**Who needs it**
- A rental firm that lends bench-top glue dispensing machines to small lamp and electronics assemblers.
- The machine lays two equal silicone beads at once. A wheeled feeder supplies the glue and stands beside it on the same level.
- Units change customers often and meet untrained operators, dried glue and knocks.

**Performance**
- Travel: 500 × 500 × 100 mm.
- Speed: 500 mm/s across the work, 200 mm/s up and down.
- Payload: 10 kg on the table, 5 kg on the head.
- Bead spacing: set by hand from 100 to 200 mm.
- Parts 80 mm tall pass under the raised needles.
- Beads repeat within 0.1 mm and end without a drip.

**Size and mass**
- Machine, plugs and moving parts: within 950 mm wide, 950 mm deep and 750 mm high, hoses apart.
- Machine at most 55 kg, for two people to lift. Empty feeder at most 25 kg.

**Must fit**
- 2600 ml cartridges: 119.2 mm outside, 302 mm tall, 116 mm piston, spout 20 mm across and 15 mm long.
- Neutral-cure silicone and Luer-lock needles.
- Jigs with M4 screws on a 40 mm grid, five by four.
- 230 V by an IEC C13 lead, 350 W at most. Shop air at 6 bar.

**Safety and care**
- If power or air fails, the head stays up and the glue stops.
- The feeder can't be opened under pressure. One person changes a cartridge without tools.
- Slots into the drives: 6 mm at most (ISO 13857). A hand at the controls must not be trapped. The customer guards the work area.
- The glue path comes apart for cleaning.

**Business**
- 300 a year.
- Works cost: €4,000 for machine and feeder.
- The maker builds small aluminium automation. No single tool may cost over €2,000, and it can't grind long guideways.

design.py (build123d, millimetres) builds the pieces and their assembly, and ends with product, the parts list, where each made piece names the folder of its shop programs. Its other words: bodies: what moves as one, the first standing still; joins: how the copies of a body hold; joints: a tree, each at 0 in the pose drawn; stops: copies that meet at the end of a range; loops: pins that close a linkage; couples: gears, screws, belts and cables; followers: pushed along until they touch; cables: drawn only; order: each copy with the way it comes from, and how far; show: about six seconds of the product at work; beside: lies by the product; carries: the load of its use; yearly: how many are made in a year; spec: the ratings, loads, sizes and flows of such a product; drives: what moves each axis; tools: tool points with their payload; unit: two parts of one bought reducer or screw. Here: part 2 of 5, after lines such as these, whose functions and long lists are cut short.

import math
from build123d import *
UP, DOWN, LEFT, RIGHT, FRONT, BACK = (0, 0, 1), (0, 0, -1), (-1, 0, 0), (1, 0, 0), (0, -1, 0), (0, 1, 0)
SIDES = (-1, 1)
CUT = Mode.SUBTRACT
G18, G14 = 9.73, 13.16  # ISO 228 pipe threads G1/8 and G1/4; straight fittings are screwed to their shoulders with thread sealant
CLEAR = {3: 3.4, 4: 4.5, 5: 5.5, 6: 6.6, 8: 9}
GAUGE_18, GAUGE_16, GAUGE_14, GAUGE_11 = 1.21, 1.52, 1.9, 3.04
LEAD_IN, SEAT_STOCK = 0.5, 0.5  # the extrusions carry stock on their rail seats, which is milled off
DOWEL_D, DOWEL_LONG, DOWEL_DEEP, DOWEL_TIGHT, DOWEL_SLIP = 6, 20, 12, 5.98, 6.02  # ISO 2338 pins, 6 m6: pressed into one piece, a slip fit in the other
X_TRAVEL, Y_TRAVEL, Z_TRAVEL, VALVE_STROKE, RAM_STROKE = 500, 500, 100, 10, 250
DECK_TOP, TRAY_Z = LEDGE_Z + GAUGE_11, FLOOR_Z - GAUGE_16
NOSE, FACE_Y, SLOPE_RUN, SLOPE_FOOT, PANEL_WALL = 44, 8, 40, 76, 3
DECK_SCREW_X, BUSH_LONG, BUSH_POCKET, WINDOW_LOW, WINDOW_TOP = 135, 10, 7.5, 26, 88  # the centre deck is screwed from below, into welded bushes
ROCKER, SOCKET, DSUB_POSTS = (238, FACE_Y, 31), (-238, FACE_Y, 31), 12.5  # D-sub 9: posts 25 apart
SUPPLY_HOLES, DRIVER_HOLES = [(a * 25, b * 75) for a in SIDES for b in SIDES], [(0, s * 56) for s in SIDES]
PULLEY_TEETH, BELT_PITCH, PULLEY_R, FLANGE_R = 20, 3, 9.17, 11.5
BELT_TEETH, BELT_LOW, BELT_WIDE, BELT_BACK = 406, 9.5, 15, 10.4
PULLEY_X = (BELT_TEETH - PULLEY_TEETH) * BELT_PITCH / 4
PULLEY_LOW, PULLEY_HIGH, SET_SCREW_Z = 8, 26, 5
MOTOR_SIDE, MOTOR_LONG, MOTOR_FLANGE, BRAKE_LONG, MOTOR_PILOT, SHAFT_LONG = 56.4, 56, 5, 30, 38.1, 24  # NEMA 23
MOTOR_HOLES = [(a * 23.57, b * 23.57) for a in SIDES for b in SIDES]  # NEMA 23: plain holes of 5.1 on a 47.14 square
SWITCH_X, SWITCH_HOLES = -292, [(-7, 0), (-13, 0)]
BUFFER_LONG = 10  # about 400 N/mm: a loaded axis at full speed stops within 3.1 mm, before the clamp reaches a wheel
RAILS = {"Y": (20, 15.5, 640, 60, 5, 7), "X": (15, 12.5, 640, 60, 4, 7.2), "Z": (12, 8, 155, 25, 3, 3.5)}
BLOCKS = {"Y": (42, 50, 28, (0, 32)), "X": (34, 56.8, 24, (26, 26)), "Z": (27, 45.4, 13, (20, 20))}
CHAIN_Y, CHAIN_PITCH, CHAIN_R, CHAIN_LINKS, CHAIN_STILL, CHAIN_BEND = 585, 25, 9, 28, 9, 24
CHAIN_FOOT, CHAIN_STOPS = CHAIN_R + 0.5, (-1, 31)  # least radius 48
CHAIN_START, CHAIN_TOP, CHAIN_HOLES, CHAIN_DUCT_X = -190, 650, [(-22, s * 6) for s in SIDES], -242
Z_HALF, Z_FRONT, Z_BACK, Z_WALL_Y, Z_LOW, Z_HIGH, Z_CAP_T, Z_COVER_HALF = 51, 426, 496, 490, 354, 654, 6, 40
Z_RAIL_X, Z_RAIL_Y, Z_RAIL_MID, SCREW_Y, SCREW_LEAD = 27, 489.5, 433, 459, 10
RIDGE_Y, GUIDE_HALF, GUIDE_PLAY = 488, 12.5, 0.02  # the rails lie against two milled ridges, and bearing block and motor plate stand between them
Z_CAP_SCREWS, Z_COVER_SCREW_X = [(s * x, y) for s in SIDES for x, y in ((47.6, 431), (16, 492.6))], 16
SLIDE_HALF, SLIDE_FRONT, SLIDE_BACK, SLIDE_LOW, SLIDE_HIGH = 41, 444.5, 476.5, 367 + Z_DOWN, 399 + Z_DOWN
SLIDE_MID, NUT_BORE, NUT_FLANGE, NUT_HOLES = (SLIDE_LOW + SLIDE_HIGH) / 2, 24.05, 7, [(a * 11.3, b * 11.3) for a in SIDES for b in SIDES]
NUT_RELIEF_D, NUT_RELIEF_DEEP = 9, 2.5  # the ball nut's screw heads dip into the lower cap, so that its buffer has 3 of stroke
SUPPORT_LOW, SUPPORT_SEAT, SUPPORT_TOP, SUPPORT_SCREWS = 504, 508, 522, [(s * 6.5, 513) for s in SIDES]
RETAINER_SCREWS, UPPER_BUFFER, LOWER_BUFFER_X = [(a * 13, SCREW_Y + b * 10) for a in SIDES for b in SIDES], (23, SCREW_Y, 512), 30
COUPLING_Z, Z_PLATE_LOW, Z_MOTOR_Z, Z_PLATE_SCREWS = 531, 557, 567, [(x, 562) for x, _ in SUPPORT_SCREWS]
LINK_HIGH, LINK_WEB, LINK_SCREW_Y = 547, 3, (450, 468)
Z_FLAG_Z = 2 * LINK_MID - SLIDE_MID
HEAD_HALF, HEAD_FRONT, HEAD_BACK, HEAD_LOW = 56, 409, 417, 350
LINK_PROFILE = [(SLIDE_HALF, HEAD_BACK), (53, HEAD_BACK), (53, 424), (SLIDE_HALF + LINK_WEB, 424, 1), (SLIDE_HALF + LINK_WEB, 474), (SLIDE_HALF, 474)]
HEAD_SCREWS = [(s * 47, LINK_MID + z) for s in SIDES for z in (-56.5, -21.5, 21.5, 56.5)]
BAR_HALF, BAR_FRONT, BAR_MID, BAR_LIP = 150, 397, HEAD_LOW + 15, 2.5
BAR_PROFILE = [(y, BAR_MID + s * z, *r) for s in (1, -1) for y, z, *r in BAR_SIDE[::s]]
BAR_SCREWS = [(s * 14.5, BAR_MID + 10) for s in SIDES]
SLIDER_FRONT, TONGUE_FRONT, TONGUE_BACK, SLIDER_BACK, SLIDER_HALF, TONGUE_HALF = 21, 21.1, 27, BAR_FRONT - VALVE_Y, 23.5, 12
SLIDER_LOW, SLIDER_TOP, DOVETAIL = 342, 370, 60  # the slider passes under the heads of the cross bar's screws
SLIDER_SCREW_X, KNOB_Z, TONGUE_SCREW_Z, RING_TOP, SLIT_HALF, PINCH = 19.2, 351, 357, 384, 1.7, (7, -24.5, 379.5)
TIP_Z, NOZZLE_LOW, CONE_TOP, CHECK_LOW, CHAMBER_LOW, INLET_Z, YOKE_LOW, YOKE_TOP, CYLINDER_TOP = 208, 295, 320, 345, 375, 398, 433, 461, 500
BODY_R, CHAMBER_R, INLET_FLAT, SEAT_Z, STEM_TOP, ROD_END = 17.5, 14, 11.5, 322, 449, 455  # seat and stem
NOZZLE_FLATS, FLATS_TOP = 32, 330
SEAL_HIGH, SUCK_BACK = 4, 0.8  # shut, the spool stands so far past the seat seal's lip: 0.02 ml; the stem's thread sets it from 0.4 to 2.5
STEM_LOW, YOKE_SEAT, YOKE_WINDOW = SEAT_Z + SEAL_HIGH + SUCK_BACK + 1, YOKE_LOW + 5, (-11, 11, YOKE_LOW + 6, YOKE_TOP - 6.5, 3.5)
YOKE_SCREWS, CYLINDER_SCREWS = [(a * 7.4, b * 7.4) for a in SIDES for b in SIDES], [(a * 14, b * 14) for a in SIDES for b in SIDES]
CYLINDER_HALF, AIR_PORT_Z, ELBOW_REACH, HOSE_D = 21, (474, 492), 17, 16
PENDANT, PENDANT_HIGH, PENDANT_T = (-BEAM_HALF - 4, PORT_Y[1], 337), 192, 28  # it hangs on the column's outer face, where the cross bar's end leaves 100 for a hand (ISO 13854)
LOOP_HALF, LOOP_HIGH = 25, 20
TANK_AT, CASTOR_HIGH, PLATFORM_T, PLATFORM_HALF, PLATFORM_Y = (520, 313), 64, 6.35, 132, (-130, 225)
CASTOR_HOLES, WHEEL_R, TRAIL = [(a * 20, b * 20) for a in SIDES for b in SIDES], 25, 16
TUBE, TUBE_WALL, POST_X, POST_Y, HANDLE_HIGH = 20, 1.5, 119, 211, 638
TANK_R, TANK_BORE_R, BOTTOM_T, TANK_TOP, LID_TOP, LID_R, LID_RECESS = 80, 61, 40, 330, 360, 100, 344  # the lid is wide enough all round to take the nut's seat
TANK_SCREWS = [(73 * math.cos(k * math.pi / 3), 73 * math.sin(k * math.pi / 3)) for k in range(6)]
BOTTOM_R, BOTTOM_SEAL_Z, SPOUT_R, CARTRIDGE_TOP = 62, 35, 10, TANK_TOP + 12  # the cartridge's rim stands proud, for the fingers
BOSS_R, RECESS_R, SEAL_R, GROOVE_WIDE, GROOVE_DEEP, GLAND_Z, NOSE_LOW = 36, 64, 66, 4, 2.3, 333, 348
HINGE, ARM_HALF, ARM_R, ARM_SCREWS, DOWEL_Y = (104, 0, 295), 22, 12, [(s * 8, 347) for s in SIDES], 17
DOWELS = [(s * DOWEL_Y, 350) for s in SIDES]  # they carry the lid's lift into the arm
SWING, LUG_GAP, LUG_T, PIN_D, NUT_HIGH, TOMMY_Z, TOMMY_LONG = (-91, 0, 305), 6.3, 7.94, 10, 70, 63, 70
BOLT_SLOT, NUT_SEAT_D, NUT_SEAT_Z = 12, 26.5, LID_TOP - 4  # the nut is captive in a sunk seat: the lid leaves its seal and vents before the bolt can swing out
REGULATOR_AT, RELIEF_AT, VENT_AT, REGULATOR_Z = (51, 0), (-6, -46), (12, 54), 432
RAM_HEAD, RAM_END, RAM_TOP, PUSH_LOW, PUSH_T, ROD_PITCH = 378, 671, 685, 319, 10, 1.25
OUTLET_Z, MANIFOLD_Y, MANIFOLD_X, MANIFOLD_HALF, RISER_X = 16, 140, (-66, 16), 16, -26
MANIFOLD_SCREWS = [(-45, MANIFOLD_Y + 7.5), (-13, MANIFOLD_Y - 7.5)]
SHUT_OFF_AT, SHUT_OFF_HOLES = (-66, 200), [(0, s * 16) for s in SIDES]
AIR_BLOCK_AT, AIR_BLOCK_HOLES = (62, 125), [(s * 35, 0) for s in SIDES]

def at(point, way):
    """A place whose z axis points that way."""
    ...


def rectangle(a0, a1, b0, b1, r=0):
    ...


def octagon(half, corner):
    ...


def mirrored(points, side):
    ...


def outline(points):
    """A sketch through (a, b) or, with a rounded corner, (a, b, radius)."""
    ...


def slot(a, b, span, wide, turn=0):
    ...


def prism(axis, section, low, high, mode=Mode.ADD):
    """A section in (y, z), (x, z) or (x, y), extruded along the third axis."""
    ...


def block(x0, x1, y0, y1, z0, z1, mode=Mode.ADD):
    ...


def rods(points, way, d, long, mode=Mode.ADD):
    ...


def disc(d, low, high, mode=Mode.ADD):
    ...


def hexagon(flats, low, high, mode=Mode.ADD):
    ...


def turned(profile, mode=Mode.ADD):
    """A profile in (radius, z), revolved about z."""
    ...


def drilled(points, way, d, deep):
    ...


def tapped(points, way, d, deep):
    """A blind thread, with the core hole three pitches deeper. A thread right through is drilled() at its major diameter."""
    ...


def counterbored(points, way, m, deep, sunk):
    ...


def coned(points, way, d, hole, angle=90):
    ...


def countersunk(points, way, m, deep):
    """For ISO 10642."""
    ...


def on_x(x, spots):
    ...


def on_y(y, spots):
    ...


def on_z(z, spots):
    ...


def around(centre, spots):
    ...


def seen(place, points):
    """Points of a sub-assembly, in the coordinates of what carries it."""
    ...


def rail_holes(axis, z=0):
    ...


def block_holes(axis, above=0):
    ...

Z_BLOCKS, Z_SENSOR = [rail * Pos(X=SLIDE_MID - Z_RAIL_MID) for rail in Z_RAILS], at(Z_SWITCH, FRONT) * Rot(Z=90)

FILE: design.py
def make_z_cap():
    seat = Z_FRONT + GAUGE_11
    side = [(Z_HALF + 1, Z_BACK + 1, 2), (Z_HALF + 1, Z_FRONT, 2), (Z_COVER_HALF + 5.5, Z_FRONT), (Z_COVER_HALF + 2.5, seat, 5.8)]
    with BuildPart() as part:
        prism("z", side + mirrored(side, -1)[::-1], 0, Z_CAP_T)
        countersunk(on_z(Z_CAP_T, Z_CAP_SCREWS), DOWN, 3, Z_CAP_T)
        tapped([(s * Z_COVER_SCREW_X, seat, Z_CAP_T / 2) for s in SIDES], BACK, 3, 7)
        drilled([(LOWER_BUFFER_X, SCREW_Y, 0)], UP, 4, Z_CAP_T)
        drilled(on_z(0, around((0, SCREW_Y), NUT_HOLES)), UP, NUT_RELIEF_D, NUT_RELIEF_DEEP)
    return part.part


Z_COVER_SCREWS = [(s * Z_COVER_SCREW_X, Z_FRONT, z) for s in SIDES for z in (Z_LOW - Z_CAP_T / 2, Z_HIGH + Z_CAP_T / 2)]


def make_z_cover():
    with BuildPart() as part:
        prism("y", rectangle(-Z_COVER_HALF, Z_COVER_HALF, Z_LOW - Z_CAP_T, Z_HIGH + Z_CAP_T, 1), Z_FRONT, Z_FRONT + GAUGE_11)
        for x, _, z in Z_COVER_SCREWS:
            prism("y", slot(x, z + math.copysign(2, z - Z_LOW), 4, CLEAR[3], 90), Z_FRONT, Z_FRONT + GAUGE_11, CUT)
    return part.part


def make_z_motor_plate():
    with BuildPart() as part:
        prism("z", rectangle(-29, 29, SCREW_Y - 28.5, Z_WALL_Y, 2), Z_PLATE_LOW, Z_MOTOR_Z)
        for s in SIDES:
            block(s * (GUIDE_HALF - GUIDE_PLAY), s * 29, RIDGE_Y - 0.5, Z_WALL_Y, Z_PLATE_LOW, Z_MOTOR_Z, CUT)
        drilled([(0, SCREW_Y, Z_MOTOR_Z)], DOWN, MOTOR_PILOT + 0.1, 10)
        coned([(0, SCREW_Y, Z_MOTOR_Z)], DOWN, MOTOR_PILOT + 0.7, MOTOR_PILOT + 0.1)
        drilled(on_z(Z_MOTOR_Z, around((0, SCREW_Y), MOTOR_HOLES)), DOWN, 4, 10)
        tapped(on_y(Z_WALL_Y, Z_PLATE_SCREWS), FRONT, 5, 10)
    return part.part


def make_z_bearing_block():
    half = GUIDE_HALF - GUIDE_PLAY
    side = [(half - LEAD_IN, Z_WALL_Y), (half, Z_WALL_Y - LEAD_IN), (half, 471, 4.2), (31, 471, 2), (31, 444, 2)]
    top = SUPPORT_TOP - 0.2  # the outer rings stand proud, so that the retainer clamps them
    with BuildPart() as part:
        prism("z", side + mirrored(side, -1)[::-1], SUPPORT_LOW, top)
        drilled([(0, SCREW_Y, SUPPORT_TOP)], DOWN, 22, SUPPORT_TOP - SUPPORT_SEAT)  # two 708 bearings
        coned([(0, SCREW_Y, top)], DOWN, 22.6, 22)
        drilled([(0, SCREW_Y, SUPPORT_LOW)], UP, 18.5, 5)
        tapped(on_z(top, RETAINER_SCREWS), DOWN, 3, 7.5)
        tapped(on_y(Z_WALL_Y, SUPPORT_SCREWS), FRONT, 5, 10)
        drilled([UPPER_BUFFER], DOWN, 11, 8)
        drilled([UPPER_BUFFER], UP, 4, 10)
    return part.part


def make_bearing_retainer():
    with BuildPart() as part:
        prism("z", rectangle(-19, 19, SCREW_Y - 14.5, SCREW_Y + 14.5, 3), SUPPORT_TOP, SUPPORT_TOP + GAUGE_14)
        drilled([(0, SCREW_Y, SUPPORT_TOP)], UP, 18.5, GAUGE_14)
        drilled(on_z(SUPPORT_TOP, RETAINER_SCREWS), UP, CLEAR[3], GAUGE_14)
    return part.part


def make_z_slide():
    with BuildPart() as part:
        block(-SLIDE_HALF, SLIDE_HALF, SLIDE_FRONT, SLIDE_BACK, SLIDE_LOW, SLIDE_HIGH)
        drilled([(0, SCREW_Y, SLIDE_LOW)], UP, NUT_BORE, SLIDE_HIGH - SLIDE_LOW)  # 1210 ball nut
        coned([(0, SCREW_Y, SLIDE_LOW)], UP, NUT_BORE + 0.6, NUT_BORE)
        tapped(on_z(SLIDE_LOW, around((0, SCREW_Y), NUT_HOLES)), UP, 4, 10.5)
        for s, place in zip(SIDES, Z_BLOCKS):
            drilled(seen(place, block_holes("Z")), FRONT, CLEAR[3], SLIDE_BACK - SLIDE_FRONT)
            tapped([(s * SLIDE_HALF, y, SLIDE_MID) for y in LINK_SCREW_Y], (-s, 0, 0), 5, 10.5)
    return part.part


def make_z_link():
    with BuildPart() as part:
        prism("z", LINK_PROFILE, SLIDE_LOW, LINK_HIGH)
        drilled(on_y(HEAD_BACK, HEAD_SCREWS[4:]), BACK, 4, 7.5)
        drilled([(SLIDE_HALF, y, z) for y in LINK_SCREW_Y for z in (SLIDE_MID, Z_FLAG_Z)], RIGHT, CLEAR[5], LINK_WEB)
    return part.part


def make_z_flag():
    with BuildPart() as part:
        prism("x", rectangle(443, 483, Z_FLAG_Z - 6, Z_FLAG_Z + 6, 1), SLIDE_HALF - GAUGE_18, SLIDE_HALF)
        drilled([(SLIDE_HALF, y, Z_FLAG_Z) for y in LINK_SCREW_Y], LEFT, CLEAR[5], GAUGE_18)
    return part.part


# ---- Head and valves

def make_head_plate():
    side = [(HEAD_HALF, HEAD_LOW), (HEAD_HALF, LINK_HIGH - 3), (HEAD_HALF - 3, LINK_HIGH)]
    thick = HEAD_BACK - HEAD_FRONT
    with BuildPart() as part:
        prism("y", side + mirrored(side, -1)[::-1], HEAD_FRONT, HEAD_BACK)
        counterbored(on_y(HEAD_FRONT, HEAD_SCREWS), BACK, 4, thick, 4.5)
        drilled([(0, HEAD_FRONT, 391 + 20 * k) for k in range(4)], BACK, 4, thick)
        drilled(on_y(HEAD_FRONT, BAR_SCREWS), BACK, 5, thick)
    return part.part


def make_cross_bar():
    with BuildPart() as part:
        prism("x", BAR_PROFILE, -BAR_HALF, BAR_HALF)
        drilled(on_y(BAR_FRONT, BAR_SCREWS), BACK, CLEAR[5], HEAD_FRONT - BAR_FRONT)
    return part.part


SLIDER_SCREWS = [(s * SLIDER_SCREW_X, BAR_MID) for s in SIDES]
KNOB_Y, TONGUE_PLAY = TONGUE_BACK - 2.5, 0.1


def flank(y):
    """Half the width of the holder's dovetail at y."""
    return TONGUE_HALF - (TONGUE_BACK - y) / math.tan(math.radians(DOVETAIL))


def make_slot_nut():
    face = SLIDER_BACK + BAR_LIP
    with BuildPart() as part:
        prism("y", rectangle(-24, 24, BAR_MID - 4.8, BAR_MID + 4.8, 1.5), face, face + GAUGE_11)
        drilled(on_y(face, SLIDER_SCREWS), BACK, 3, GAUGE_11)
    return part.part


def make_valve_slider():
    side = [(flank(y) + TONGUE_PLAY, y) for y in (SLIDER_FRONT, TONGUE_BACK)]
    with BuildPart() as part:
        block(-SLIDER_HALF, SLIDER_HALF, SLIDER_FRONT, SLIDER_BACK, SLIDER_LOW, SLIDER_TOP)
        prism("z", side + mirrored(side, -1)[::-1], SLIDER_LOW, SLIDER_TOP, CUT)
        counterbored(on_y(SLIDER_FRONT, SLIDER_SCREWS), BACK, 3, SLIDER_BACK - SLIDER_FRONT, 4)  # a key reaches them past the valve
        drilled([(0, TONGUE_BACK, TONGUE_SCREW_Z)], BACK, 3, SLIDER_BACK - TONGUE_BACK)
        for s in SIDES:
            drilled([(s * SLIDER_HALF, KNOB_Y, KNOB_Z)], (-s, 0, 0), 4, SLIDER_HALF)
    return part.part


def make_valve_holder():
    side = [(TONGUE_HALF, TONGUE_BACK), (TONGUE_HALF, 18, 5), (20, 10, 5), (20, -10, 5), (PINCH[0], -18.5, 5), (PINCH[0], PINCH[1] - 4, 1)]
    land = TONGUE_BACK - LEAD_IN
    tongue = [(flank(TONGUE_FRONT), TONGUE_FRONT), (flank(land), land), (flank(land), TONGUE_BACK)]
    with BuildPart() as part:
        prism("z", side + mirrored(side, -1)[::-1], CHAMBER_LOW, RING_TOP)
        prism("z", tongue + mirrored(tongue, -1)[::-1], SLIDER_LOW + 1, CHAMBER_LOW)  # a dovetail
        disc(2 * CHAMBER_R, CHAMBER_LOW, RING_TOP, CUT)
        block(-SLIT_HALF, SLIT_HALF, PINCH[1] - 4, 0, CHAMBER_LOW, RING_TOP, CUT)  # the slit that the pinch screw draws shut
        drilled([PINCH], LEFT, CLEAR[3], PINCH[0])
        drilled([PINCH], LEFT, 3, 2 * PINCH[0])
        prism("y", slot(0, TONGUE_SCREW_Z, 8, 6.4, 90), TONGUE_FRONT, TONGUE_BACK, CUT)  # a screw's head in this slot ends the 8 mm by which the needle's height is set
    return part.part


def make_valve_yoke():
    with BuildPart() as part:
        prism("z", octagon(CYLINDER_HALF - 1, 4), YOKE_TOP - 6, YOKE_TOP)
        disc(32, YOKE_LOW - 1.5, YOKE_TOP)
        disc(2 * CHAMBER_R + 0.1, YOKE_LOW - 1.5, YOKE_LOW, CUT)
        disc(7, YOKE_LOW, YOKE_TOP, CUT)
        disc(12, YOKE_SEAT, YOKE_TOP, CUT)
        prism("y", rectangle(*YOKE_WINDOW), -17, 17, CUT)  # the suck-back is set through the window, which also shows a leak at the stem
        counterbored(on_z(YOKE_TOP, YOKE_SCREWS), DOWN, 3, YOKE_TOP - YOKE_LOW, YOKE_TOP - YOKE_SEAT)
        drilled(on_z(YOKE_TOP, CYLINDER_SCREWS), DOWN, 4, 6)
    return part.part


def spigot(z):
    """Under a shoulder at z: a pilot for an O-ring, then an M20 x 1.5 thread; from the tip up"""
    return [(7.45, z - 19), (7.95, z - 18.5), (7.95, z - 9), (9, z - 9), (10, z - 8), (10, z)]


def spigot_grooves(z):
    """Radius and ends of the O-ring's groove and of the thread's relief."""
    return [(6.8, z - 17.5, z - 15.5), (8.8, z - 2.5, z)]


def socket(z, deep):
    """The mate of spigot(), from its mouth at z down"""
    return [(10, z), (10, z - 10), (9.25, z - 10), (9.25, z - 13), (8.5, z - 13), (8, z - 14), (8, z - deep)]


CHAMBER_OUTSIDE = [*spigot(CHAMBER_LOW), (CHAMBER_R - LEAD_IN, CHAMBER_LOW), (CHAMBER_R, CHAMBER_LOW + LEAD_IN), (CHAMBER_R, YOKE_LOW - LEAD_IN), (CHAMBER_R - LEAD_IN, YOKE_LOW)]
CHAMBER_INSIDE = [(6.3, YOKE_LOW), (6, YOKE_LOW - 0.3), (6, YOKE_LOW - 4), (3.1, YOKE_LOW - 4), (3.1, INLET_Z + 8.8), (5.25, INLET_Z + 8), (5.25, CHAMBER_LOW - 19)]
CHECK_OUTSIDE = [*spigot(CHECK_LOW), (BODY_R - LEAD_IN, CHECK_LOW), (BODY_R, CHECK_LOW + LEAD_IN), (BODY_R, CHAMBER_LOW - LEAD_IN), (BODY_R - LEAD_IN, CHAMBER_LOW)]
CHECK_INSIDE = [*socket(CHAMBER_LOW, 19.5), (5.25, CHAMBER_LOW - 19.5), (5.25, CHECK_LOW - 19)]
NOZZLE_OUTSIDE = [(10, NOZZLE_LOW), (BODY_R, CONE_TOP), (BODY_R, CHECK_LOW - LEAD_IN), (BODY_R - LEAD_IN, CHECK_LOW)]
NOZZLE_INSIDE = [*socket(CHECK_LOW, 19.5), (6.3, CHECK_LOW - 19.5), (6, CHECK_LOW - 19.8), (6, SEAT_Z), (4.4, SEAT_Z), (4.4, 304), (G18 / 2, 304), (G18 / 2, NOZZLE_LOW)]


def make_glue_chamber():
    with BuildPart() as part:
        turned(CHAMBER_OUTSIDE + CHAMBER_INSIDE)
        for r, low, high in spigot_grooves(CHAMBER_LOW):
            turned(rectangle(r, 11, low, high), CUT)
        block(-CHAMBER_R, CHAMBER_R, -CHAMBER_R, -INLET_FLAT, INLET_Z - 9, INLET_Z + 9, CUT)  # ISO 1179-1 port: the elbow's seal and lock nut seat on this flat
        drilled([(0, -INLET_FLAT, INLET_Z)], BACK, G18, 7.5)
        drilled([(0, -CHAMBER_R, INLET_Z)], BACK, 8.8, CHAMBER_R)
        tapped(on_z(YOKE_LOW, YOKE_SCREWS), DOWN, 3, 6)
    return part.part


def make_check_body():
    with BuildPart() as part:
        turned(CHECK_OUTSIDE + CHECK_INSIDE)
        for r, low, high in spigot_grooves(CHECK_LOW):
            turned(rectangle(r, 11, low, high), CUT)
    return part.part


def make_valve_nozzle():
    with BuildPart() as part:
        turned(NOZZLE_OUTSIDE + NOZZLE_INSIDE)
        for s in SIDES:
            block(-BODY_R, BODY_R, s * NOZZLE_FLATS / 2, s * BODY_R, NOZZLE_LOW, FLATS_TOP, CUT)
    return part.part


STEM_R, NECK_R, STEM_RELIEF, STEM_PIN_Z, SPOOL_LOW, SPOOL_THREAD = 3, 1.75, 1.3, 446, STEM_LOW - 12, 5.8
STEM_ENDS = [(STEM_TOP, 1, 5, 13), (STEM_LOW, -1, 3, 5)]  # shoulder, way, thread and length: M5 into the piston rod with a lock nut, M3 into the spool with thread lock
STEM_NECK = [(NECK_R, STEM_LOW), (NECK_R, STEM_LOW + 9), (STEM_R, STEM_LOW + 12)]  # with the valve open, the glue passes between this neck and the seat seal


def stem_end(z, way, d, long):
    return [(d / 2 - LEAD_IN, z + way * long), (d / 2, z + way * (long - LEAD_IN)), (d / 2, z)]


def stem_relief(z, way, d):
    return 0.38 * d, *sorted((z, z + way * STEM_RELIEF))


def make_valve_stem():
    upper, lower = (stem_end(*end) for end in STEM_ENDS)
    with BuildPart() as part:
        turned([(0, upper[0][1]), *upper, (STEM_R, STEM_TOP), *STEM_NECK[::-1], *lower[::-1], (0, lower[0][1])])
        for r, low, high in (stem_relief(*end[:3]) for end in STEM_ENDS):
            turned(rectangle(r, STEM_R, low, high), CUT)
        drilled([(0, -STEM_R, STEM_PIN_Z)], BACK, 2, 2 * STEM_R)  # a pin through the yoke's window turns it in the piston rod, to set the suck-back
    return part.part


SPOOL_OUTSIDE = [(STEM_R - LEAD_IN, SPOOL_LOW), (STEM_R, SPOOL_LOW + 1), (STEM_R, STEM_LOW - 1), (STEM_R - LEAD_IN, STEM_LOW)]


def make_valve_spool():  # as thick as the stem, so that the glue's pressure is balanced; it sucks back as it rises past the seal's lip
    with BuildPart() as part:
        turned([(0, SPOOL_LOW), *SPOOL_OUTSIDE, (0, STEM_LOW)])
        tapped([(0, 0, STEM_LOW)], DOWN, 3, SPOOL_THREAD)
        drilled([(0, -STEM_R, SPOOL_LOW + 2.1)], BACK, 1.5, 2 * STEM_R)  # for the pin that tightens it; it stays below the seal
    return part.part


# ---- Cart and tank

def make_platform():
    with BuildPart() as part:
        prism("z", rectangle(-PLATFORM_HALF, PLATFORM_HALF, *PLATFORM_Y, 3), -PLATFORM_T, 0)
        drilled(on_z(0, TANK_SCREWS + [(POST_X, POST_Y)]), DOWN, 7, PLATFORM_T)  # tank screws, and a vent for the hollow handle
        drilled(on_z(0, around(AIR_BLOCK_AT, AIR_BLOCK_HOLES) + around(SHUT_OFF_AT, SHUT_OFF_HOLES)), DOWN, 4, PLATFORM_T)
        drilled(on_z(0, MANIFOLD_SCREWS), DOWN, CLEAR[5], PLATFORM_T)
    return part.part


def square_tube(low, high):
    half = TUBE / 2
    prism("z", rectangle(-half, half, -half, half, 2), low, high)
    prism("z", rectangle(TUBE_WALL - half, half - TUBE_WALL, TUBE_WALL - half, half - TUBE_WALL, 0.5), low, high, CUT)


def mitre(z, way):
    """Cuts the tube's end at 45 degrees through its axis at z; the +x side is the short one."""
    prism("y", [(-TUBE, z + way * TUBE), (TUBE, z - way * TUBE), (TUBE, z + way * TUBE)], -TUBE, TUBE, CUT)


def make_handle_post():
    with BuildPart() as part:
        square_tube(0, HANDLE_HIGH + 1)
        mitre(HANDLE_HIGH - TUBE / 2, 1)
    return part.part


def make_handle_bar():
    with BuildPart() as part:
        square_tube(-POST_X - 11, POST_X + 11)
        for s in SIDES:
            mitre(s * POST_X, s)
    return part.part


# The foot is bored wide to above the outlet's hole, so that the plug's O-ring passes that untouched, and is squeezed by a 20 degree cone beyond it.
TUBE_INSIDE = [(TANK_BORE_R + 1, TANK_TOP), (TANK_BORE_R, TANK_TOP - 1), (TANK_BORE_R, BOTTOM_T), (BOTTOM_R, BOTTOM_T), (BOTTOM_R, 31), (BOTTOM_R + 1.5, 27), (BOTTOM_R + 1.5, 1), (BOTTOM_R + 2.5, 0)]
SPOUT_POCKET = [(SPOUT_R + 1, BOTTOM_T), (SPOUT_R + 0.25, BOTTOM_T - 1.5), (SPOUT_R + 0.25, 8)]
BOTTOM_OUTSIDE = [(BOTTOM_R - 0.05, 0), (BOTTOM_R - 0.05, BOTTOM_T - 0.3), (BOTTOM_R - 0.35, BOTTOM_T)]
BOTTOM_GROOVE = (BOTTOM_R - GROOVE_DEEP, BOTTOM_SEAL_Z - GROOVE_WIDE / 2, BOTTOM_SEAL_Z + GROOVE_WIDE / 2)


def make_tank_tube():
    with BuildPart() as part:
        turned([(TANK_R, 0), (TANK_R, TANK_TOP), *TUBE_INSIDE])
        tapped(on_z(0, TANK_SCREWS), UP, 6, 16)
        drilled([(0, TANK_R, OUTLET_Z)], FRONT, 19.5, 25)
    return part.part


def make_tank_bottom():  # a plug between the tube's shoulder and the platform
    r, low, high = BOTTOM_GROOVE
    with BuildPart() as part:
        turned([(0, 0), *BOTTOM_OUTSIDE, (0, BOTTOM_T)])
        turned(rectangle(r, BOTTOM_R, low, high), CUT)
        turned([(0, BOTTOM_T), *SPOUT_POCKET, (0, SPOUT_POCKET[-1][1])], CUT)
        disc(2 * (SPOUT_R + GROOVE_DEEP), low, high, CUT)  # an O-ring seals round the spout, whatever the cartridge's length
        drilled([(0, BOTTOM_R, OUTLET_Z)], FRONT, 11.8, BOTTOM_R)
        drilled([(0, BOTTOM_R, OUTLET_Z)], FRONT, G14, 13)
    return part.part


ROD_BORE, GLAND, SEAT_RELIEF = 12.3, (9, GLAND_Z, GLAND_Z + SEAL_HIGH + 0.15), 7


def make_tank_lid():
    with BuildPart() as part:
        disc(2 * LID_R, TANK_TOP, LID_TOP)
        block(HINGE[0] - ARM_R, LID_R + 1, -LID_R, LID_R, TANK_TOP, LID_TOP, CUT)  # seat of the hinge arm
        prism("z", slot(SWING[0] - 10, 0, 20, BOLT_SLOT), TANK_TOP, LID_TOP, CUT)  # for the eye bolt
        drilled([(SWING[0], 0, LID_TOP)], DOWN, NUT_SEAT_D, LID_TOP - NUT_SEAT_Z)
        prism("z", slot(SWING[0], 0, 2 * SEAT_RELIEF, BOLT_SLOT), NUT_SEAT_Z - 0.5, NUT_SEAT_Z, CUT)  # the nut bears in front of and behind the bolt, and doesn't bend it
        turned(rectangle(BOSS_R, RECESS_R, TANK_TOP, LID_RECESS), CUT)  # room for the cartridge's rim
        turned(rectangle(SEAL_R, SEAL_R + GROOVE_WIDE, TANK_TOP, TANK_TOP + GROOVE_DEEP), CUT)
        disc(24, NOSE_LOW - 3, LID_TOP, CUT)  # M24 x 2 nose of the cylinder, with thread lock
        disc(22, NOSE_LOW - 7, LID_TOP, CUT)
        disc(ROD_BORE, TANK_TOP, LID_TOP, CUT)
        disc(2 * GLAND[0], *GLAND[1:], CUT)  # the rod seal faces the tank, and keeps its air from the cylinder
        drilled(on_z(LID_TOP, [REGULATOR_AT, RELIEF_AT, VENT_AT]), DOWN, G14, LID_TOP - LID_RECESS)
        tapped(on_x(HINGE[0] - ARM_R, ARM_SCREWS), LEFT, 8, 18)
        drilled(on_x(HINGE[0] - ARM_R, DOWELS), LEFT, DOWEL_TIGHT, DOWEL_DEEP + 2)
    return part.part


def make_hinge_lug():
    ledge = HINGE[2] - ARM_R - 0.1
    side = [(TANK_R, 8), (TANK_R + 12, 8, 8.5), (TANK_R + 12, ARM_HALF, 2), (HINGE[0] + 24, ARM_HALF, 2)]
    with BuildPart() as part:
        block(TANK_R, HINGE[0] + ARM_R, -8, 8, ledge - 9, 320)
        prism("z", side + [(x, -y, *r) for x, y, *r in side[::-1]], ledge - 9, ledge)  # the open lid's arm lies on this ledge
        drilled([(HINGE[0], -8, HINGE[2])], BACK, PIN_D + 0.1, 16)
    return part.part


FORK_HALF, FORK_TOP = 8.3, 328


def make_hinge_arm():
    with BuildPart() as part:
        block(HINGE[0] - ARM_R, HINGE[0] + ARM_R, -ARM_HALF, ARM_HALF, HINGE[2], LID_TOP)
        rods([(HINGE[0], -ARM_HALF, HINGE[2])], BACK, 2 * ARM_R, 2 * ARM_HALF)
        prism("x", rectangle(-FORK_HALF, FORK_HALF, HINGE[2] - 30, FORK_TOP, 5), HINGE[0] - ARM_R, HINGE[0] + ARM_R, CUT)
        drilled([(HINGE[0], -ARM_HALF, HINGE[2])], BACK, PIN_D + 0.1, 2 * ARM_HALF)
        drilled(on_x(HINGE[0] + ARM_R, ARM_SCREWS), LEFT, CLEAR[8], 2 * ARM_R)
        drilled(on_x(HINGE[0] + ARM_R, DOWELS), LEFT, DOWEL_SLIP, 2 * ARM_R)
        drilled([(HINGE[0] - 4, s * DOWEL_Y, LID_TOP) for s in SIDES], DOWN, 4, 10)  # two screws that bear on the dowels
    return part.part


def make_bolt_lug():
    root = -math.sqrt(TANK_R ** 2 - LUG_GAP ** 2)
    with BuildPart() as part:
        prism("y", [(root, SWING[2] - 18), (root, SWING[2] + 14), (SWING[0] - 13, SWING[2] + 14, 4), (SWING[0] - 13, SWING[2] - 18, 4)], 0, LUG_T)
        drilled([SWING], BACK, PIN_D + 0.2, LUG_T)
    return part.part


def pin_outside(grip):
    return [(PIN_D / 2 - 1, grip + 4), (PIN_D / 2 - 0.03, grip + 3), (PIN_D / 2 - 0.03, 0), (7, 0), (7, -2.5), (6.5, -3)]


def clevis_pin(grip):
    with BuildPart() as part:
        turned([(0, grip + 4), *pin_outside(grip), (0, -3)])
        turned(rectangle(4, 6, grip + 0.2, grip + 1.3), CUT)  # DIN 6799 8
    return part.part


def make_hinge_pin():
    return clevis_pin(2 * ARM_HALF)


def make_bolt_pin():
    return clevis_pin(2 * (LUG_GAP + LUG_T))


TOMMY_HOLE = 7.98  # ISO 2338 pin, 8 m6, pressed in
NUT_OUTSIDE = [(12.5, 0), (13, LEAD_IN), (13, NUT_HIGH - 1), (12, NUT_HIGH)]


def make_clamp_nut():
    with BuildPart() as part:
        turned([(0, 0), *NUT_OUTSIDE, (0, NUT_HIGH)])
        tapped([(0, 0, 0)], UP, 10, 24)
        drilled([(-14, 0, TOMMY_Z)], RIGHT, TOMMY_HOLE, 28)
    return part.part


PUSH_OUTSIDE = [(38, PUSH_LOW), (40, PUSH_LOW + 2), (40, PUSH_LOW + PUSH_T - 1), (39, PUSH_LOW + PUSH_T)]


def make_push_plate():  # on the rod's M10 x 1.25, with thread lock
    with BuildPart() as part:
        turned([(5, PUSH_LOW), *PUSH_OUTSIDE, (5, PUSH_LOW + PUSH_T)])
    return part.part


def make_outlet_manifold():
    with BuildPart() as part:
        prism("x", around((MANIFOLD_Y, OUTLET_Z), octagon(MANIFOLD_HALF, 5)), *MANIFOLD_X)
        for mouth, way, deep, thread in (((MANIFOLD_X[0], MANIFOLD_Y, OUTLET_Z), RIGHT, 9 - MANIFOLD_X[0], 11), ((0, MANIFOLD_Y - MANIFOLD_HALF, OUTLET_Z), BACK, MANIFOLD_HALF - 1, 9),
                                         ((RISER_X, MANIFOLD_Y, OUTLET_Z + MANIFOLD_HALF), DOWN, MANIFOLD_HALF - 1, 9)):
            drilled([mouth], way, 11.8, deep)
            drilled([mouth], way, G14, thread)
        coned([(9, MANIFOLD_Y, OUTLET_Z)], RIGHT, 11.8, 0, 118)
        tapped(on_z(0, MANIFOLD_SCREWS), UP, 4, 7)
    return part.part


# ---- Bought pieces

HEADS = {"ISO4762": {3: (5.5, 2.5), 4: (7, 3), 5: (8.5, 4), 6: (10, 5), 8: (13, 6)}, "ISO7380": {3: (5.7, 2), 4: (7.6, 2.5), 5: (9.5, 3), 8: (14, 5)},
         "ISO10642": {3: (6.72, 2), 6: (13.44, 4)}, "ISO4026": {4: (4, 2)}}


def make_screw(standard, d, long):
    (head, key), r = HEADS[standard][d], d / 2
    top = {"ISO4762": [(r, 0), (head / 2, 0), (head / 2, 0.9 * d), (0.45 * head, d), (0, d)],
           "ISO7380": [(r, 0), (head / 2, 0), (head / 2, 0.1 * d), (0.4 * head, 0.38 * d), (0.24 * head, 0.55 * d), (0, 0.55 * d)],
           "ISO10642": [(r, r - head / 2), (head / 2, 0), (0, 0)], "ISO4026": [(r, 0), (0, 0)]}[standard]
    with BuildPart() as part:
        turned([(0, -long), (0.8 * r, -long), (r, 0.2 * r - long), *top])
        hexagon(key, top[-1][1] - 0.45 * d, top[-1][1], CUT)
    return part.part


def make_nut(d, flats, high):
    with BuildPart() as part:
        hexagon(flats, 0, high)
        disc(d, 0, high, CUT)
    return part.part


def make_nylon_insert_nut():
    with BuildPart() as part:
        hexagon(8, 0, 4.7)
        turned([(0, 4.7), (3.75, 4.7), (3.2, 6.2), (0, 6.2)])
        disc(5, 0, 6.2, CUT)
    return part.part


def make_ring(bore, outside, high):
    with BuildPart() as part:
        turned(rectangle(bore / 2, outside / 2, 0, high))
    return part.part


def make_clinch_nut(d, shank, outside):
    with BuildPart() as part:
        disc(shank, -0.9, 0)
        disc(outside, 0, d / 2)
        disc(d, -1, d, CUT)
    return part.part


def make_earth_stud():
    with BuildPart() as part:
        disc(4, 0, 16)
    return part.part


def make_weld_stud():
    with BuildPart() as part:
        disc(6.5, 0, 0.8)
        disc(5, 0, 10)
    return part.part

def make_weld_bush():
    with BuildPart() as part:
        disc(6.5, 0, 0.8)
        disc(5, 0, BUSH_LONG)
        disc(3, BUSH_LONG - 6, BUSH_LONG, CUT)
    return part.part


def make_e_clip(groove, outside, thick):
    with BuildPart() as part:
        turned(rectangle(groove / 2, outside / 2, 0, thick))
        prism("z", [(0, -0.4 * groove), (outside, -0.6 * groove), (outside, 0.6 * groove), (0, 0.4 * groove)], 0, thick, CUT)
    return part.part


def make_o_ring(bore, cord):
    with BuildPart() as part:
        Torus((bore + cord) / 2, cord / 2)
    return part.part


def make_lip_seal(bore, outside):
    mid = (bore + outside) / 4
    with BuildPart() as part:
        turned([(bore / 2 - 0.2, 0), (mid - 0.7, 0), (mid, 2), (mid + 0.7, 0), (outside / 2 + 0.3, 0), (outside / 2, 2.5), (outside / 2, SEAL_HIGH), (bore / 2 + 0.4, SEAL_HIGH), (bore / 2 + 0.4, 1.5)])
    return part.part


def make_inner_ring(bore, outside, wide):
    with BuildPart() as part:
        turned([(bore / 2, 0.3), (bore / 2 + 0.3, 0), (outside / 2, 0), (outside / 2, wide), (bore / 2 + 0.3, wide), (bore / 2, wide - 0.3)])
    return part.part


def make_outer_ring(bore, outside, wide):
    r = outside / 2
    half = [(bore / 2 + 0.03, 0.3), (r - 1.5, 0.3), (r - 1.5, 0), (r - 0.3, 0), (r, 0.3)]
    with BuildPart() as part:
        turned(half + [(a, wide - z) for a, z in half[::-1]])
    return part.part


def make_foot():
    with BuildPart() as part:
        turned([(0, 0), (16, 0, 2), (18, TRAY_Z), (4, TRAY_Z), (4, TRAY_Z + 10), (0, TRAY_Z + 10)])
    return part.part


def make_grommet(hole, wall):
    r = hole / 2
    with BuildPart() as part:
        turned([(r - 1.5, -1.5), (r + 1.5, -1.5), (r + 1.5, 0), (r, 0), (r, wall), (r + 1.5, wall), (r + 1.5, wall + 1.5), (r - 1.5, wall + 1.5)])
    return part.part


def make_air_plug():
    with BuildPart() as part:
        turned([(2.5, 0), (7, 0), (7, 20), (5.5, 20), (5.5, 28), (4.2, 29), (4.2, 32), (5.5, 33), (5.5, 35), (4, 36), (4, 42), (2.5, 42)])
        prism("z", octagon(7.5, 4), 11, 18)
        disc(5, 0, 42, CUT)
    return part.part


def make_buffer():
    with BuildPart() as part:
        turned([(0, -6), (2, -6), (2, 0), (5, 0), (5, BUFFER_LONG, 1), (0, BUFFER_LONG)])
    return part.part


def rail_section(axis, gap=0):
    half, high = RAILS[axis][0] / 2 + gap, RAILS[axis][1]
    side = [(half, 0), (half, 0.45 * high), (half - 0.12 * high, 0.57 * high), (half - 0.12 * high, 0.7 * high), (half, 0.82 * high), (half, high + gap)]
    return side + mirrored(side, -1)[::-1]


def make_rail(axis):
    _, high, long, _, m, grip = RAILS[axis]
    with BuildPart() as part:
        prism("x", rail_section(axis), -long / 2, long / 2)
        counterbored(rail_holes(axis, high), DOWN, m, high, high - grip)
    return part.part


BLOCK_THREAD = {"Y": 7, "X": 6, "Z": 4}


def make_rail_block(axis):
    wide, long, high, _ = BLOCKS[axis]
    low = 0.375 * RAILS[axis][1]
    with BuildPart() as part:
        block(7 - long / 2, long / 2 - 7, -wide / 2, wide / 2, low, high)
        prism("x", rectangle(0.5 - wide / 2, wide / 2 - 0.5, low, high - 0.6, 1), -long / 2, long / 2)  # end caps with wipers
        prism("x", rail_section(axis, 0.03), -long / 2, long / 2, CUT)
        drilled(block_holes(axis), DOWN, RAILS[axis][4], BLOCK_THREAD[axis])
    return part.part


def make_stator():
    with BuildPart() as part:
        for low, high, corner in ((-10, 0, 3), (10 - MOTOR_LONG, -10, 8), (-MOTOR_LONG, 10 - MOTOR_LONG, 5)):
            prism("z", octagon(MOTOR_SIDE / 2, corner), low, high)
        drilled(on_z(-MOTOR_FLANGE, MOTOR_HOLES), DOWN, 11, MOTOR_LONG)
        disc(MOTOR_PILOT, 0, 1.6)
        disc(30.6, 11.9 - MOTOR_LONG, -11.9, CUT)
        disc(8.06, -MOTOR_LONG, 1.6, CUT)
        drilled(on_z(0, MOTOR_HOLES), DOWN, 5.1, MOTOR_FLANGE)
    return part.part


def make_rotor(braked=False):
    with BuildPart() as part:
        disc(8, -MOTOR_LONG - 12 if braked else 2 - MOTOR_LONG, SHAFT_LONG)
        disc(30, 12 - MOTOR_LONG, -12)
        block(3.5, 5, -4, 4, 2.5, SHAFT_LONG, CUT)
        if braked:
            disc(42, -MOTOR_LONG - 10, -MOTOR_LONG - 6)  # friction disc
    return part.part


def make_brake():
    with BuildPart() as part:
        prism("z", octagon(MOTOR_SIDE / 2, 16), -MOTOR_LONG - BRAKE_LONG, -MOTOR_LONG)
        disc(9, -MOTOR_LONG - 13, -MOTOR_LONG, CUT)
        disc(44, -MOTOR_LONG - 10.2, -MOTOR_LONG - 5.8, CUT)
    return part.part


def toothed_wheel(*inside):
    """Twenty teeth between two flanges; the profile goes on from the upper flange through the bore."""
    turned([(FLANGE_R, PULLEY_LOW), (FLANGE_R, PULLEY_LOW + 1), (PULLEY_R, PULLEY_LOW + 1), (PULLEY_R, PULLEY_HIGH - 1), (FLANGE_R, PULLEY_HIGH - 1), (FLANGE_R, PULLEY_HIGH), *inside])
    drilled([(*tuple(gap.position)[:2], PULLEY_LOW + 1) for gap in PolarLocations(PULLEY_R - 0.3, PULLEY_TEETH).local_locations], UP, 1.84, PULLEY_HIGH - PULLEY_LOW - 2)


SET_SCREWS = [(RIGHT, 3.5), (BACK, 4)]  # side and the radius at which each bears: the first on the shaft's flat


def make_pulley():
    with BuildPart() as part:
        toothed_wheel((4, PULLEY_HIGH), (4, 2), (9, 2), (9, PULLEY_LOW))
        for side, _ in SET_SCREWS:
            drilled([(0, 0, SET_SCREW_Z)], side, 4, 10)
    return part.part


def make_idler():
    seat = 12.99 / 2  # 13 M7
    with BuildPart() as part:
        toothed_wheel((seat, PULLEY_HIGH), (seat, PULLEY_HIGH - 5), (5.7, PULLEY_HIGH - 5), (5.7, PULLEY_LOW + 5), (seat, PULLEY_LOW + 5), (seat, PULLEY_LOW))
    return part.part


def make_belt():
    with BuildPart() as part:
        with BuildSketch(Plane.XY.offset(BELT_LOW)):
            SlotCenterToCenter(2 * PULLEY_X, 2 * BELT_BACK)
            SlotCenterToCenter(2 * PULLEY_X, 2 * PULLEY_R, mode=CUT)
        extrude(amount=BELT_WIDE)
    return part.part


def make_ball_screw():
    with BuildPart() as part:
        turned([(0, Z_LOW + 2), (6, Z_LOW + 2), (6, SUPPORT_SEAT), (4, SUPPORT_SEAT), (4, COUPLING_Z - 1), (3, COUPLING_Z - 1), (3, COUPLING_Z + 10), (0, COUPLING_Z + 10)])
    return part.part


def make_ball_nut():
    with BuildPart() as part:
        disc(42, SLIDE_LOW - NUT_FLANGE, SLIDE_LOW)
        block(-25, 25, -15, 15, SLIDE_LOW - NUT_FLANGE, SLIDE_LOW, Mode.INTERSECT)
        disc(24, SLIDE_LOW, SLIDE_HIGH)
        disc(12.06, SLIDE_LOW - NUT_FLANGE, SLIDE_HIGH, CUT)
        drilled(on_z(SLIDE_LOW, NUT_HOLES), DOWN, CLEAR[4], NUT_FLANGE)
    return part.part


def make_lock_nut():
    with BuildPart() as part:
        disc(12, 0, 2.5)
        hexagon(14, 2.5, 7)
        disc(8, 0, 7, CUT)
    return part.part


def make_coupling():
    with BuildPart() as part:
        turned([(3, 0), (12.5, 0), (12.5, 9), (10, 9), (10, 11), (12.5, 11), (12.5, 14), (10, 14), (10, 16), (12.5, 16), (12.5, 25), (4, 25), (4, 11), (3, 11)])
        drilled([(8, -12, 4.5), (8, -12, 20.5)], BACK, 5, 8)
    return part.part


def make_home_switch():
    with BuildPart() as part:
        block(-17, 4, -6.8, 6.8, 0, 3)
        block(-3.5, 3.5, -6.8, 6.8, 0, 15.4)
        block(-4, 4, -2.5, 2.5, 5.5, 16, CUT)
        drilled(on_z(0, SWITCH_HOLES), UP, CLEAR[3], 3)
    return part.part


def chain_eyes(reach):
    for s in SIDES:
        rods([(0, s * 13.1, 0)], (0, s, 0), 2 * CHAIN_R, 1.9)
        block(0, reach, s * 13.1, s * 15, -CHAIN_R, CHAIN_R)
    drilled([(0, -15, 0)], BACK, 6, 30)


def chain_pins(x, reach):
    for s in SIDES:
        rods([(x, s * 11, 0)], (0, s, 0), 2 * CHAIN_R, 1.9)
        block(x, x + reach, s * 11, s * 12.9, -CHAIN_R, CHAIN_R)
        rods([(x, s * 11, 0)], (0, s, 0), 5.7, 4)


def make_chain_link():
    with BuildPart() as part:
        chain_eyes(15)
        chain_pins(CHAIN_PITCH, -15)
        for s, most in zip(SIDES, CHAIN_STOPS):  # the covers of neighbours meet, and end the bend
            gap = CHAIN_R * math.tan(math.radians(abs(most) / 2))
            block(10, 15, s * 11, s * 15, -CHAIN_R, CHAIN_R)
            block(10, 15, -11, 11, s * (CHAIN_R - 2), s * CHAIN_R)
            block(gap, CHAIN_PITCH - gap, -10.7, 10.7, s * (CHAIN_R - 2), s * CHAIN_R)
    return part.part


def make_chain_end(fixed):
    with BuildPart() as part:
        chain_pins(0, -15) if fixed else chain_eyes(-15)
        for s in SIDES:
            prism("y", [(-10, -CHAIN_R), (-10, CHAIN_R), (-15, CHAIN_R), (-32, -4), (-32, -CHAIN_R)], *sorted((s * 11, s * 15)))
        block(-32, -10, -15, 15, -CHAIN_FOOT, 3 - CHAIN_FOOT)
        drilled(on_z(-CHAIN_FOOT, CHAIN_HOLES), UP, CLEAR[4], 3)
    return part.part


def tabs(spots, low, high):
    for x, y in spots:
        block(x - 0.4, x + 0.4, y - 2.4, y + 2.4, low, high)


def make_push_button():
    with BuildPart() as part:
        turned([(0, -24), (8, -24), (8, -14), (9.5, -14), (9.5, 0), (11, 0), (11, 0.8), (9.5, 2), (7.6, 2), (7.6, 1), (7.2, 1), (7.2, 2.2), (0, 2.2)])
        tabs([(-4, 0), (4, 0)], -30, -24)
    return part.part


STOP_TABS = [(a * 5, b * 4) for b in SIDES for a in SIDES]


def make_stop_switch():
    with BuildPart() as part:
        turned([(0, -32), (10, -32), (10, -14), (11, -14), (11, 0), (13.5, 0), (13.5, 5), (12, 7), (6, 7), (6, 14), (0, 14)])
        tabs(STOP_TABS, -38, -32)
    return part.part


def make_stop_mushroom():
    with BuildPart() as part:
        turned([(6, 11), (15, 11), (15, 21, 3), (6, 23), (0, 23), (0, 14), (6, 14)])
        with BuildSketch(Plane.XY.offset(11)), PolarLocations(16, 16):
            Circle(1.6)
        extrude(amount=6, mode=CUT)
    return part.part


def make_rocker_frame():
    with BuildPart() as part:
        prism("z", rectangle(-15.5, 15.5, -12.5, 12.5, 1), 0, 2)
        prism("z", rectangle(-13.9, 13.9, -10.9, 10.9, 2.2), -18, 0)
        for s in SIDES:
            prism("y", [(s * 13.5, -PANEL_WALL), (s * 14.4, -PANEL_WALL), (s * 13.5, -9)], -4, 4)  # catches
            block(s * 11.5, s * 12.9, -11, 11, -15, -1, CUT)
        block(-11, 11, -9, 9, -1, 2, CUT)
        tabs([(a * 6, b * 4.5) for a in SIDES for b in SIDES], -25, -18)
    return part.part


def make_rocker():
    with BuildPart() as part:
        prism("y", [(-11, -1), (11, -1), (11, 6), (0, 3.5), (-11, 2.8)], -9, 9)
    return part.part


def d_shell(grow=0):
    return [(-8.2 - grow, 4 + grow, 2), (8.2 + grow, 4 + grow, 2), (7 + grow, -4 - grow, 2), (-7 - grow, -4 - grow, 2)]


POSTS, PLUG_LONG = [(s * DSUB_POSTS, 0) for s in SIDES], 36


def make_dsub_socket():
    with BuildPart() as part:
        prism("z", rectangle(-15.4, 15.4, -6.3, 6.3, 1), 0, 1)
        prism("z", d_shell(), -8, 7)
        prism("z", rectangle(-9.65, 9.65, -5.35, 5.35, 2.5), -4, 0)  # rear shell
        drilled(on_z(0, POSTS), UP, 3.2, 1)
        drilled([(2.77 * k, 1.4, 7) for k in range(-2, 3)] + [(2.77 * (k + 0.5), -1.4, 7) for k in range(-2, 2)], DOWN, 1.1, 4)
    return part.part


def make_jack_post():
    with BuildPart() as part:
        hexagon(4.8, 0, 5)
        disc(3, -6, 0)
        disc(3, 1, 5, CUT)
    return part.part


def make_dsub_plug():
    with BuildPart() as part:
        side = [(16.5, 7), (16.5, 20, 2), (8.5, 21), (7, 28, 2)]
        prism("y", side + mirrored(side, -1)[::-1], -7.5, 7.5)
        prism("z", d_shell(0.6), 1.5, 7)
        prism("z", d_shell(), 1.5, 7, CUT)
        turned([(0, 28), (5, 28), (3.5, PLUG_LONG), (0, PLUG_LONG)])
        rods(on_z(3, POSTS), UP, 3, 22)
        rods(on_z(21.5, POSTS), UP, 6.5, 13)  # thumb screws
    return part.part


def make_mains_inlet():
    with BuildPart() as part:
        prism("z", rectangle(-25, 25, -17.5, 17.5, 6), 0, 3)
        prism("z", rectangle(-13.5, 13.5, -15.5, 15.5, 2.5), -20, 0)
        prism("z", [(-12, -3), (12, -3), (12, 8), (7, 13), (-7, 13), (-12, 8)], -14, 3, CUT)
        block(-11, 11, -13, -6, 2, 3, CUT)
        tabs([(-7, 3), (7, 3), (0, 7)], -28, -2)
        drilled([(s * 20, 0, 0) for s in SIDES], UP, CLEAR[3], 3)
    return part.part


def make_fan():
    with BuildPart() as part:
        prism("z", rectangle(-30, 30, -30, 30, 4), 0, 15)
        disc(57, 0, 15, CUT)
        disc(26, 1, 15)
        block(-29, 29, -1.5, 1.5, 13, 15)
        with Locations((0, 0, 7)), PolarLocations(19, 7):
            Box(15, 12, 1, rotation=(40, 0, 0))
        drilled([(a * 25, b * 25, 0) for a in SIDES for b in SIDES], UP, CLEAR[4], 15)
    return part.part


def make_power_supply():
    with BuildPart() as part:
        block(-57.5, 57.5, -107.5, 107.5, 0, 30)
        block(-56, 56, 92, 107.5, 8, 30, CUT)
        block(-44, 44, 94, 106, 8, 20)  # nine terminals
        drilled([(9.5 * k, 100, 20) for k in range(-4, 5)], DOWN, 6.5, 2)
        for r in (10, 17, 24):
            turned(rectangle(r, r + 4, 28, 30), CUT)
        drilled(on_z(0, SUPPLY_HOLES), UP, 4, 6)
    return part.part


def make_stepper_driver():
    with BuildPart() as part:
        block(-38, 38, -59, 59, 0, 4)
        block(-38, 38, -51, 51, 4, 34)
        block(38, 47, -46, -15, 10, 24)  # step, direction and enable
        block(38, 47, 12, 46, 10, 24)  # supply and windings
        for k in range(6):
            block(-32 + 8 * k, -28 + 8 * k, -40, 40, 32, 34, CUT)
        drilled(on_z(0, DRIVER_HOLES), UP, 3.6, 4)
    return part.part


KEYS = [(x, -82, 13 + 5 * (x == 0)) for x in (-22.5, 0, 22.5)] + [(15 * (c - 1.5), -95.5 - 12.5 * r, 12.5) for c in range(4) for r in range(7)]
KEYPAD, DISPLAY = rectangle(-32, 32, -179, -74, 3), rectangle(-35, 35, -64, -16, 2)
PENDANT_PLUG = Pos(0, 6 - PENDANT_HIGH, 16) * Rot(X=90)


def make_pendant_case():
    side = [(28, 0, 60), (51, -4, 4), (51, -74, 12), (41, -100, 30), (38, 2 - PENDANT_HIGH, 9), (20, -PENDANT_HIGH, 30)]
    with BuildPart() as part:
        prism("z", side + mirrored(side, -1)[::-1], 0, PENDANT_T)
        fillet(part.edges().group_by(Axis.Z)[-1], 3.5)
        fillet(part.edges().group_by(Axis.Z)[0], 2)
        prism("z", rectangle(-40, 40, -69, -11, 5), PENDANT_T - 1, PENDANT_T, CUT)
        prism("z", DISPLAY, PENDANT_T - 4, PENDANT_T, CUT)
        add(make_pendant_keypad(), mode=CUT)
        extrude(PENDANT_PLUG * outline(d_shell(1)), amount=7, dir=FRONT, mode=CUT)  # D-sub 9 socket
        extrude(PENDANT_PLUG * outline(d_shell()), amount=7, dir=FRONT)
        drilled(seen(PENDANT_PLUG, on_z(6, POSTS)), BACK, 3, 4)
        drilled([(s * LOOP_HALF, 1, 3.5) for s in SIDES], FRONT, 6, 9)
    return part.part


def make_pendant_display():
    with BuildPart() as part:
        prism("z", DISPLAY, PENDANT_T - 4, PENDANT_T - 1.5)
    return part.part


def make_pendant_keypad():
    with BuildPart() as part:
        prism("z", KEYPAD, PENDANT_T - 2.5, PENDANT_T - 1)
        with BuildSketch(Plane.XY.offset(PENDANT_T - 1)):
            for x, y, wide in KEYS:
                with Locations((x, y)):
                    RectangleRounded(wide, 9.5, 2)
        extrude(amount=2.5)
    return part.part


def make_pendant_loop():
    with BuildPart() as part:
        with BuildLine() as path:
            FilletPolyline((-LOOP_HALF, -8, 3.5), (-LOOP_HALF, LOOP_HIGH - 3, 3.5), (LOOP_HALF, LOOP_HIGH - 3, 3.5), (LOOP_HALF, -8, 3.5), radius=9)
        with BuildSketch(Plane(path.line @ 0, z_dir=path.line % 0)):
            Circle(3)
        sweep()
    return part.part


def make_valve_cylinder():
    with BuildPart() as part:
        prism("z", octagon(CYLINDER_HALF, 4), YOKE_TOP, CYLINDER_TOP)
        drilled(on_z(YOKE_TOP, [(s * 7, k * 20) for s in SIDES for k in SIDES] + [(-20, s * 7) for s in SIDES]), UP, 4, CYLINDER_TOP - YOKE_TOP)  # sensor grooves
        disc(10.06, YOKE_TOP, 480, CUT)
        disc(25, 482 - VALVE_STROKE, 490, CUT)
        counterbored(on_z(CYLINDER_TOP, CYLINDER_SCREWS), DOWN, 4, CYLINDER_TOP - YOKE_TOP, 4.5)
        drilled([(CYLINDER_HALF, 0, z) for z in AIR_PORT_Z], LEFT, 5, 5.5)
    return part.part


def make_valve_piston():
    with BuildPart() as part:
        disc(10, ROD_END, 482)
        disc(24.9, 482, 490)
        disc(5, ROD_END, ROD_END + 10, CUT)
        for s in SIDES:
            block(s * 4, s * 6, -5, 5, ROD_END, ROD_END + 4, CUT)
    return part.part


def make_air_elbow(thread, long, flats, throttle=False):
    with BuildPart() as part:
        disc(thread, -long, 0)
        hexagon(flats, 0, 3)
        disc(8, 3, 9)
        rods([(-5, 0, 9.5)], RIGHT, 9.5, 19)
        if throttle:
            turned([(0, 12), (2, 12), (2, 16), (3.5, 16), (3.5, 19), (0, 19)])
        disc(2.5, -long, 9.5, CUT)
        drilled([(14, 0, 9.5)], LEFT, 4, 16)
    return part.part


HOSE_SEAT, HOSE_END, ELBOW_SEAL, ELBOW_NUT = 13, 20, 2, 5


def barb(foot, way):
    """For a hose of 10 mm bore."""
    rods([foot], way, 10, 18)
    with Locations(*[at(foot, way) * Pos(Z=z) for z in (12, 16)]):
        Cone(5.4, 4.8, 4)


def make_hose_elbow(thread):
    """Screws in along -z, and its lock nut draws it tight on its seal with the barb pointing along +y."""
    with BuildPart() as part:
        disc(thread, -6, ELBOW_REACH - 4)
        prism("y", rectangle(-7, 7, ELBOW_REACH - 7, ELBOW_REACH + 7, 3), -7, HOSE_SEAT)
        barb((0, HOSE_SEAT, ELBOW_REACH), BACK)
        disc(6, -6, ELBOW_REACH, CUT)
        drilled([(0, -4, ELBOW_REACH)], BACK, 7, 40)
    return part.part


def make_elbow_nut(thread, flats):
    with BuildPart() as part:
        hexagon(flats, ELBOW_SEAL, ELBOW_SEAL + ELBOW_NUT)
        disc(thread, 0, ELBOW_REACH, CUT)
    return part.part


def make_hose_tail():
    with BuildPart() as part:
        disc(G14, -6, 0)
        hexagon(17, 0, 6)
        barb((0, 0, 6), UP)
        disc(7, -6, 24, CUT)
    return part.part


def make_hose_clip():
    with BuildPart() as part:
        disc(HOSE_D + 1.6, 2, 10)
        rods([(-7, -11.2, 6)], RIGHT, 6.4, 13)
        rods([(-17, -11.2, 6)], RIGHT, 5, 10)
        disc(HOSE_D, 0, 12, CUT)
    return part.part


def make_thumb_knob():  # its cone lies along the dovetail's flank
    slope = math.tan(math.radians(90 - DOVETAIL))
    with BuildPart() as part:
        turned([(0, 0.5 * slope), (0.5, 0.5 * slope), (2, 2 * slope), (2, 14), (4, 14), (4, 16), (7, 16), (7, 23, 1.5), (0, 23)])
        with BuildSketch(Plane.XY.offset(16)), PolarLocations(8, 6):
            Circle(2)
        extrude(amount=7, mode=CUT)
    return part.part


LUER_LOW, LUER_TOP = 265, 273


def make_needle_adapter():
    with BuildPart() as part:
        disc(G18, NOZZLE_LOW, NOZZLE_LOW + 7)
        hexagon(17, NOZZLE_LOW - 9, NOZZLE_LOW)
        disc(14, LUER_LOW, NOZZLE_LOW)
        turned(rectangle(2, 4, LUER_LOW, LUER_TOP), CUT)  # ISO 80369-7 Luer lock
        disc(2.4, LUER_LOW, NOZZLE_LOW + 7, CUT)
    return part.part


def make_needle():
    with BuildPart() as part:
        turned([(0.8, TIP_Z), (1.4, TIP_Z), (3.8, LUER_LOW - 4), (3.8, LUER_TOP), (2, LUER_TOP), (2, LUER_LOW - 4)])
    return part.part


def make_castor_plate():
    with BuildPart() as part:
        prism("z", rectangle(-25, 25, -25, 25, 4), -2, 0)
        turned([(0, -2), (15, -2), (15, -5), (4, -5), (4, -9.1), (7, -9.1), (7, -11), (0, -11)])
        drilled(on_z(0, CASTOR_HOLES), DOWN, 6.8, 2)
    return part.part


AXLE = (0, TRAIL, WHEEL_R - CASTOR_HIGH)


def make_castor_fork(braked=False):
    pedal = [(15, -7), (21, -11), (36, -11), (45, -17), (56, -15)]
    with BuildPart() as part:
        disc(34, -9, -5.05)
        for s in SIDES:
            prism("x", [(-10, -7), (10, -7), (TRAIL + 9, AXLE[2] - 7, 5), (TRAIL - 7, AXLE[2] - 7, 5)], *sorted((s * 11.5, s * 13.5)))
        rods([(-15, *AXLE[1:])], RIGHT, 6, 30)
        disc(8.1, -9, -5, CUT)
        if braked:
            prism("x", pedal + [(y - 0.5, z - 1.6) for y, z in pedal[::-1]], -9, 9)
    return part.part


def make_castor_wheel():
    half = [(3.05, 11.3), (7, 11.3), (7, 7), (16, 7), (17, 10), (WHEEL_R, 10, 5)]
    with BuildPart() as part:
        turned(half + [(r, -z, *rest) for r, z, *rest in half[::-1]])
    return part.part


def make_eye_bolt():
    with BuildPart() as part:
        rods([(0, -6, 0)], BACK, 20, 12)
        disc(10, 0, 70)
        drilled([(0, -6, 0)], BACK, PIN_D + 0.05, 12)
    return part.part


def make_dowel(d, long):
    with BuildPart() as part:
        disc(d, 0, long)
        chamfer(part.edges().filter_by(GeomType.CIRCLE), d / 10)
    return part.part


def make_cartridge():
    with BuildPart() as part:
        turned([(7, 25), (SPOUT_R - 1, 25), (SPOUT_R, 28), (SPOUT_R, BOTTOM_T), (59.6, BOTTOM_T), (59.6, CARTRIDGE_TOP), (58, CARTRIDGE_TOP), (58, BOTTOM_T + 2), (7, BOTTOM_T + 2)])
    return part.part


def make_cartridge_piston():
    low = BOTTOM_T + 2 + RAM_STROKE
    with BuildPart() as part:
        turned([(0, low), (56, low), (57.97, low + 4), (57.97, PUSH_LOW - 4), (56, PUSH_LOW - 4), (56, low + 6), (37, low + 3), (37, PUSH_LOW), (34, PUSH_LOW), (34, low + 3), (0, low + 3)])
    return part.part


RAM_PORT_Z = (LID_TOP + 10, RAM_END + 7)
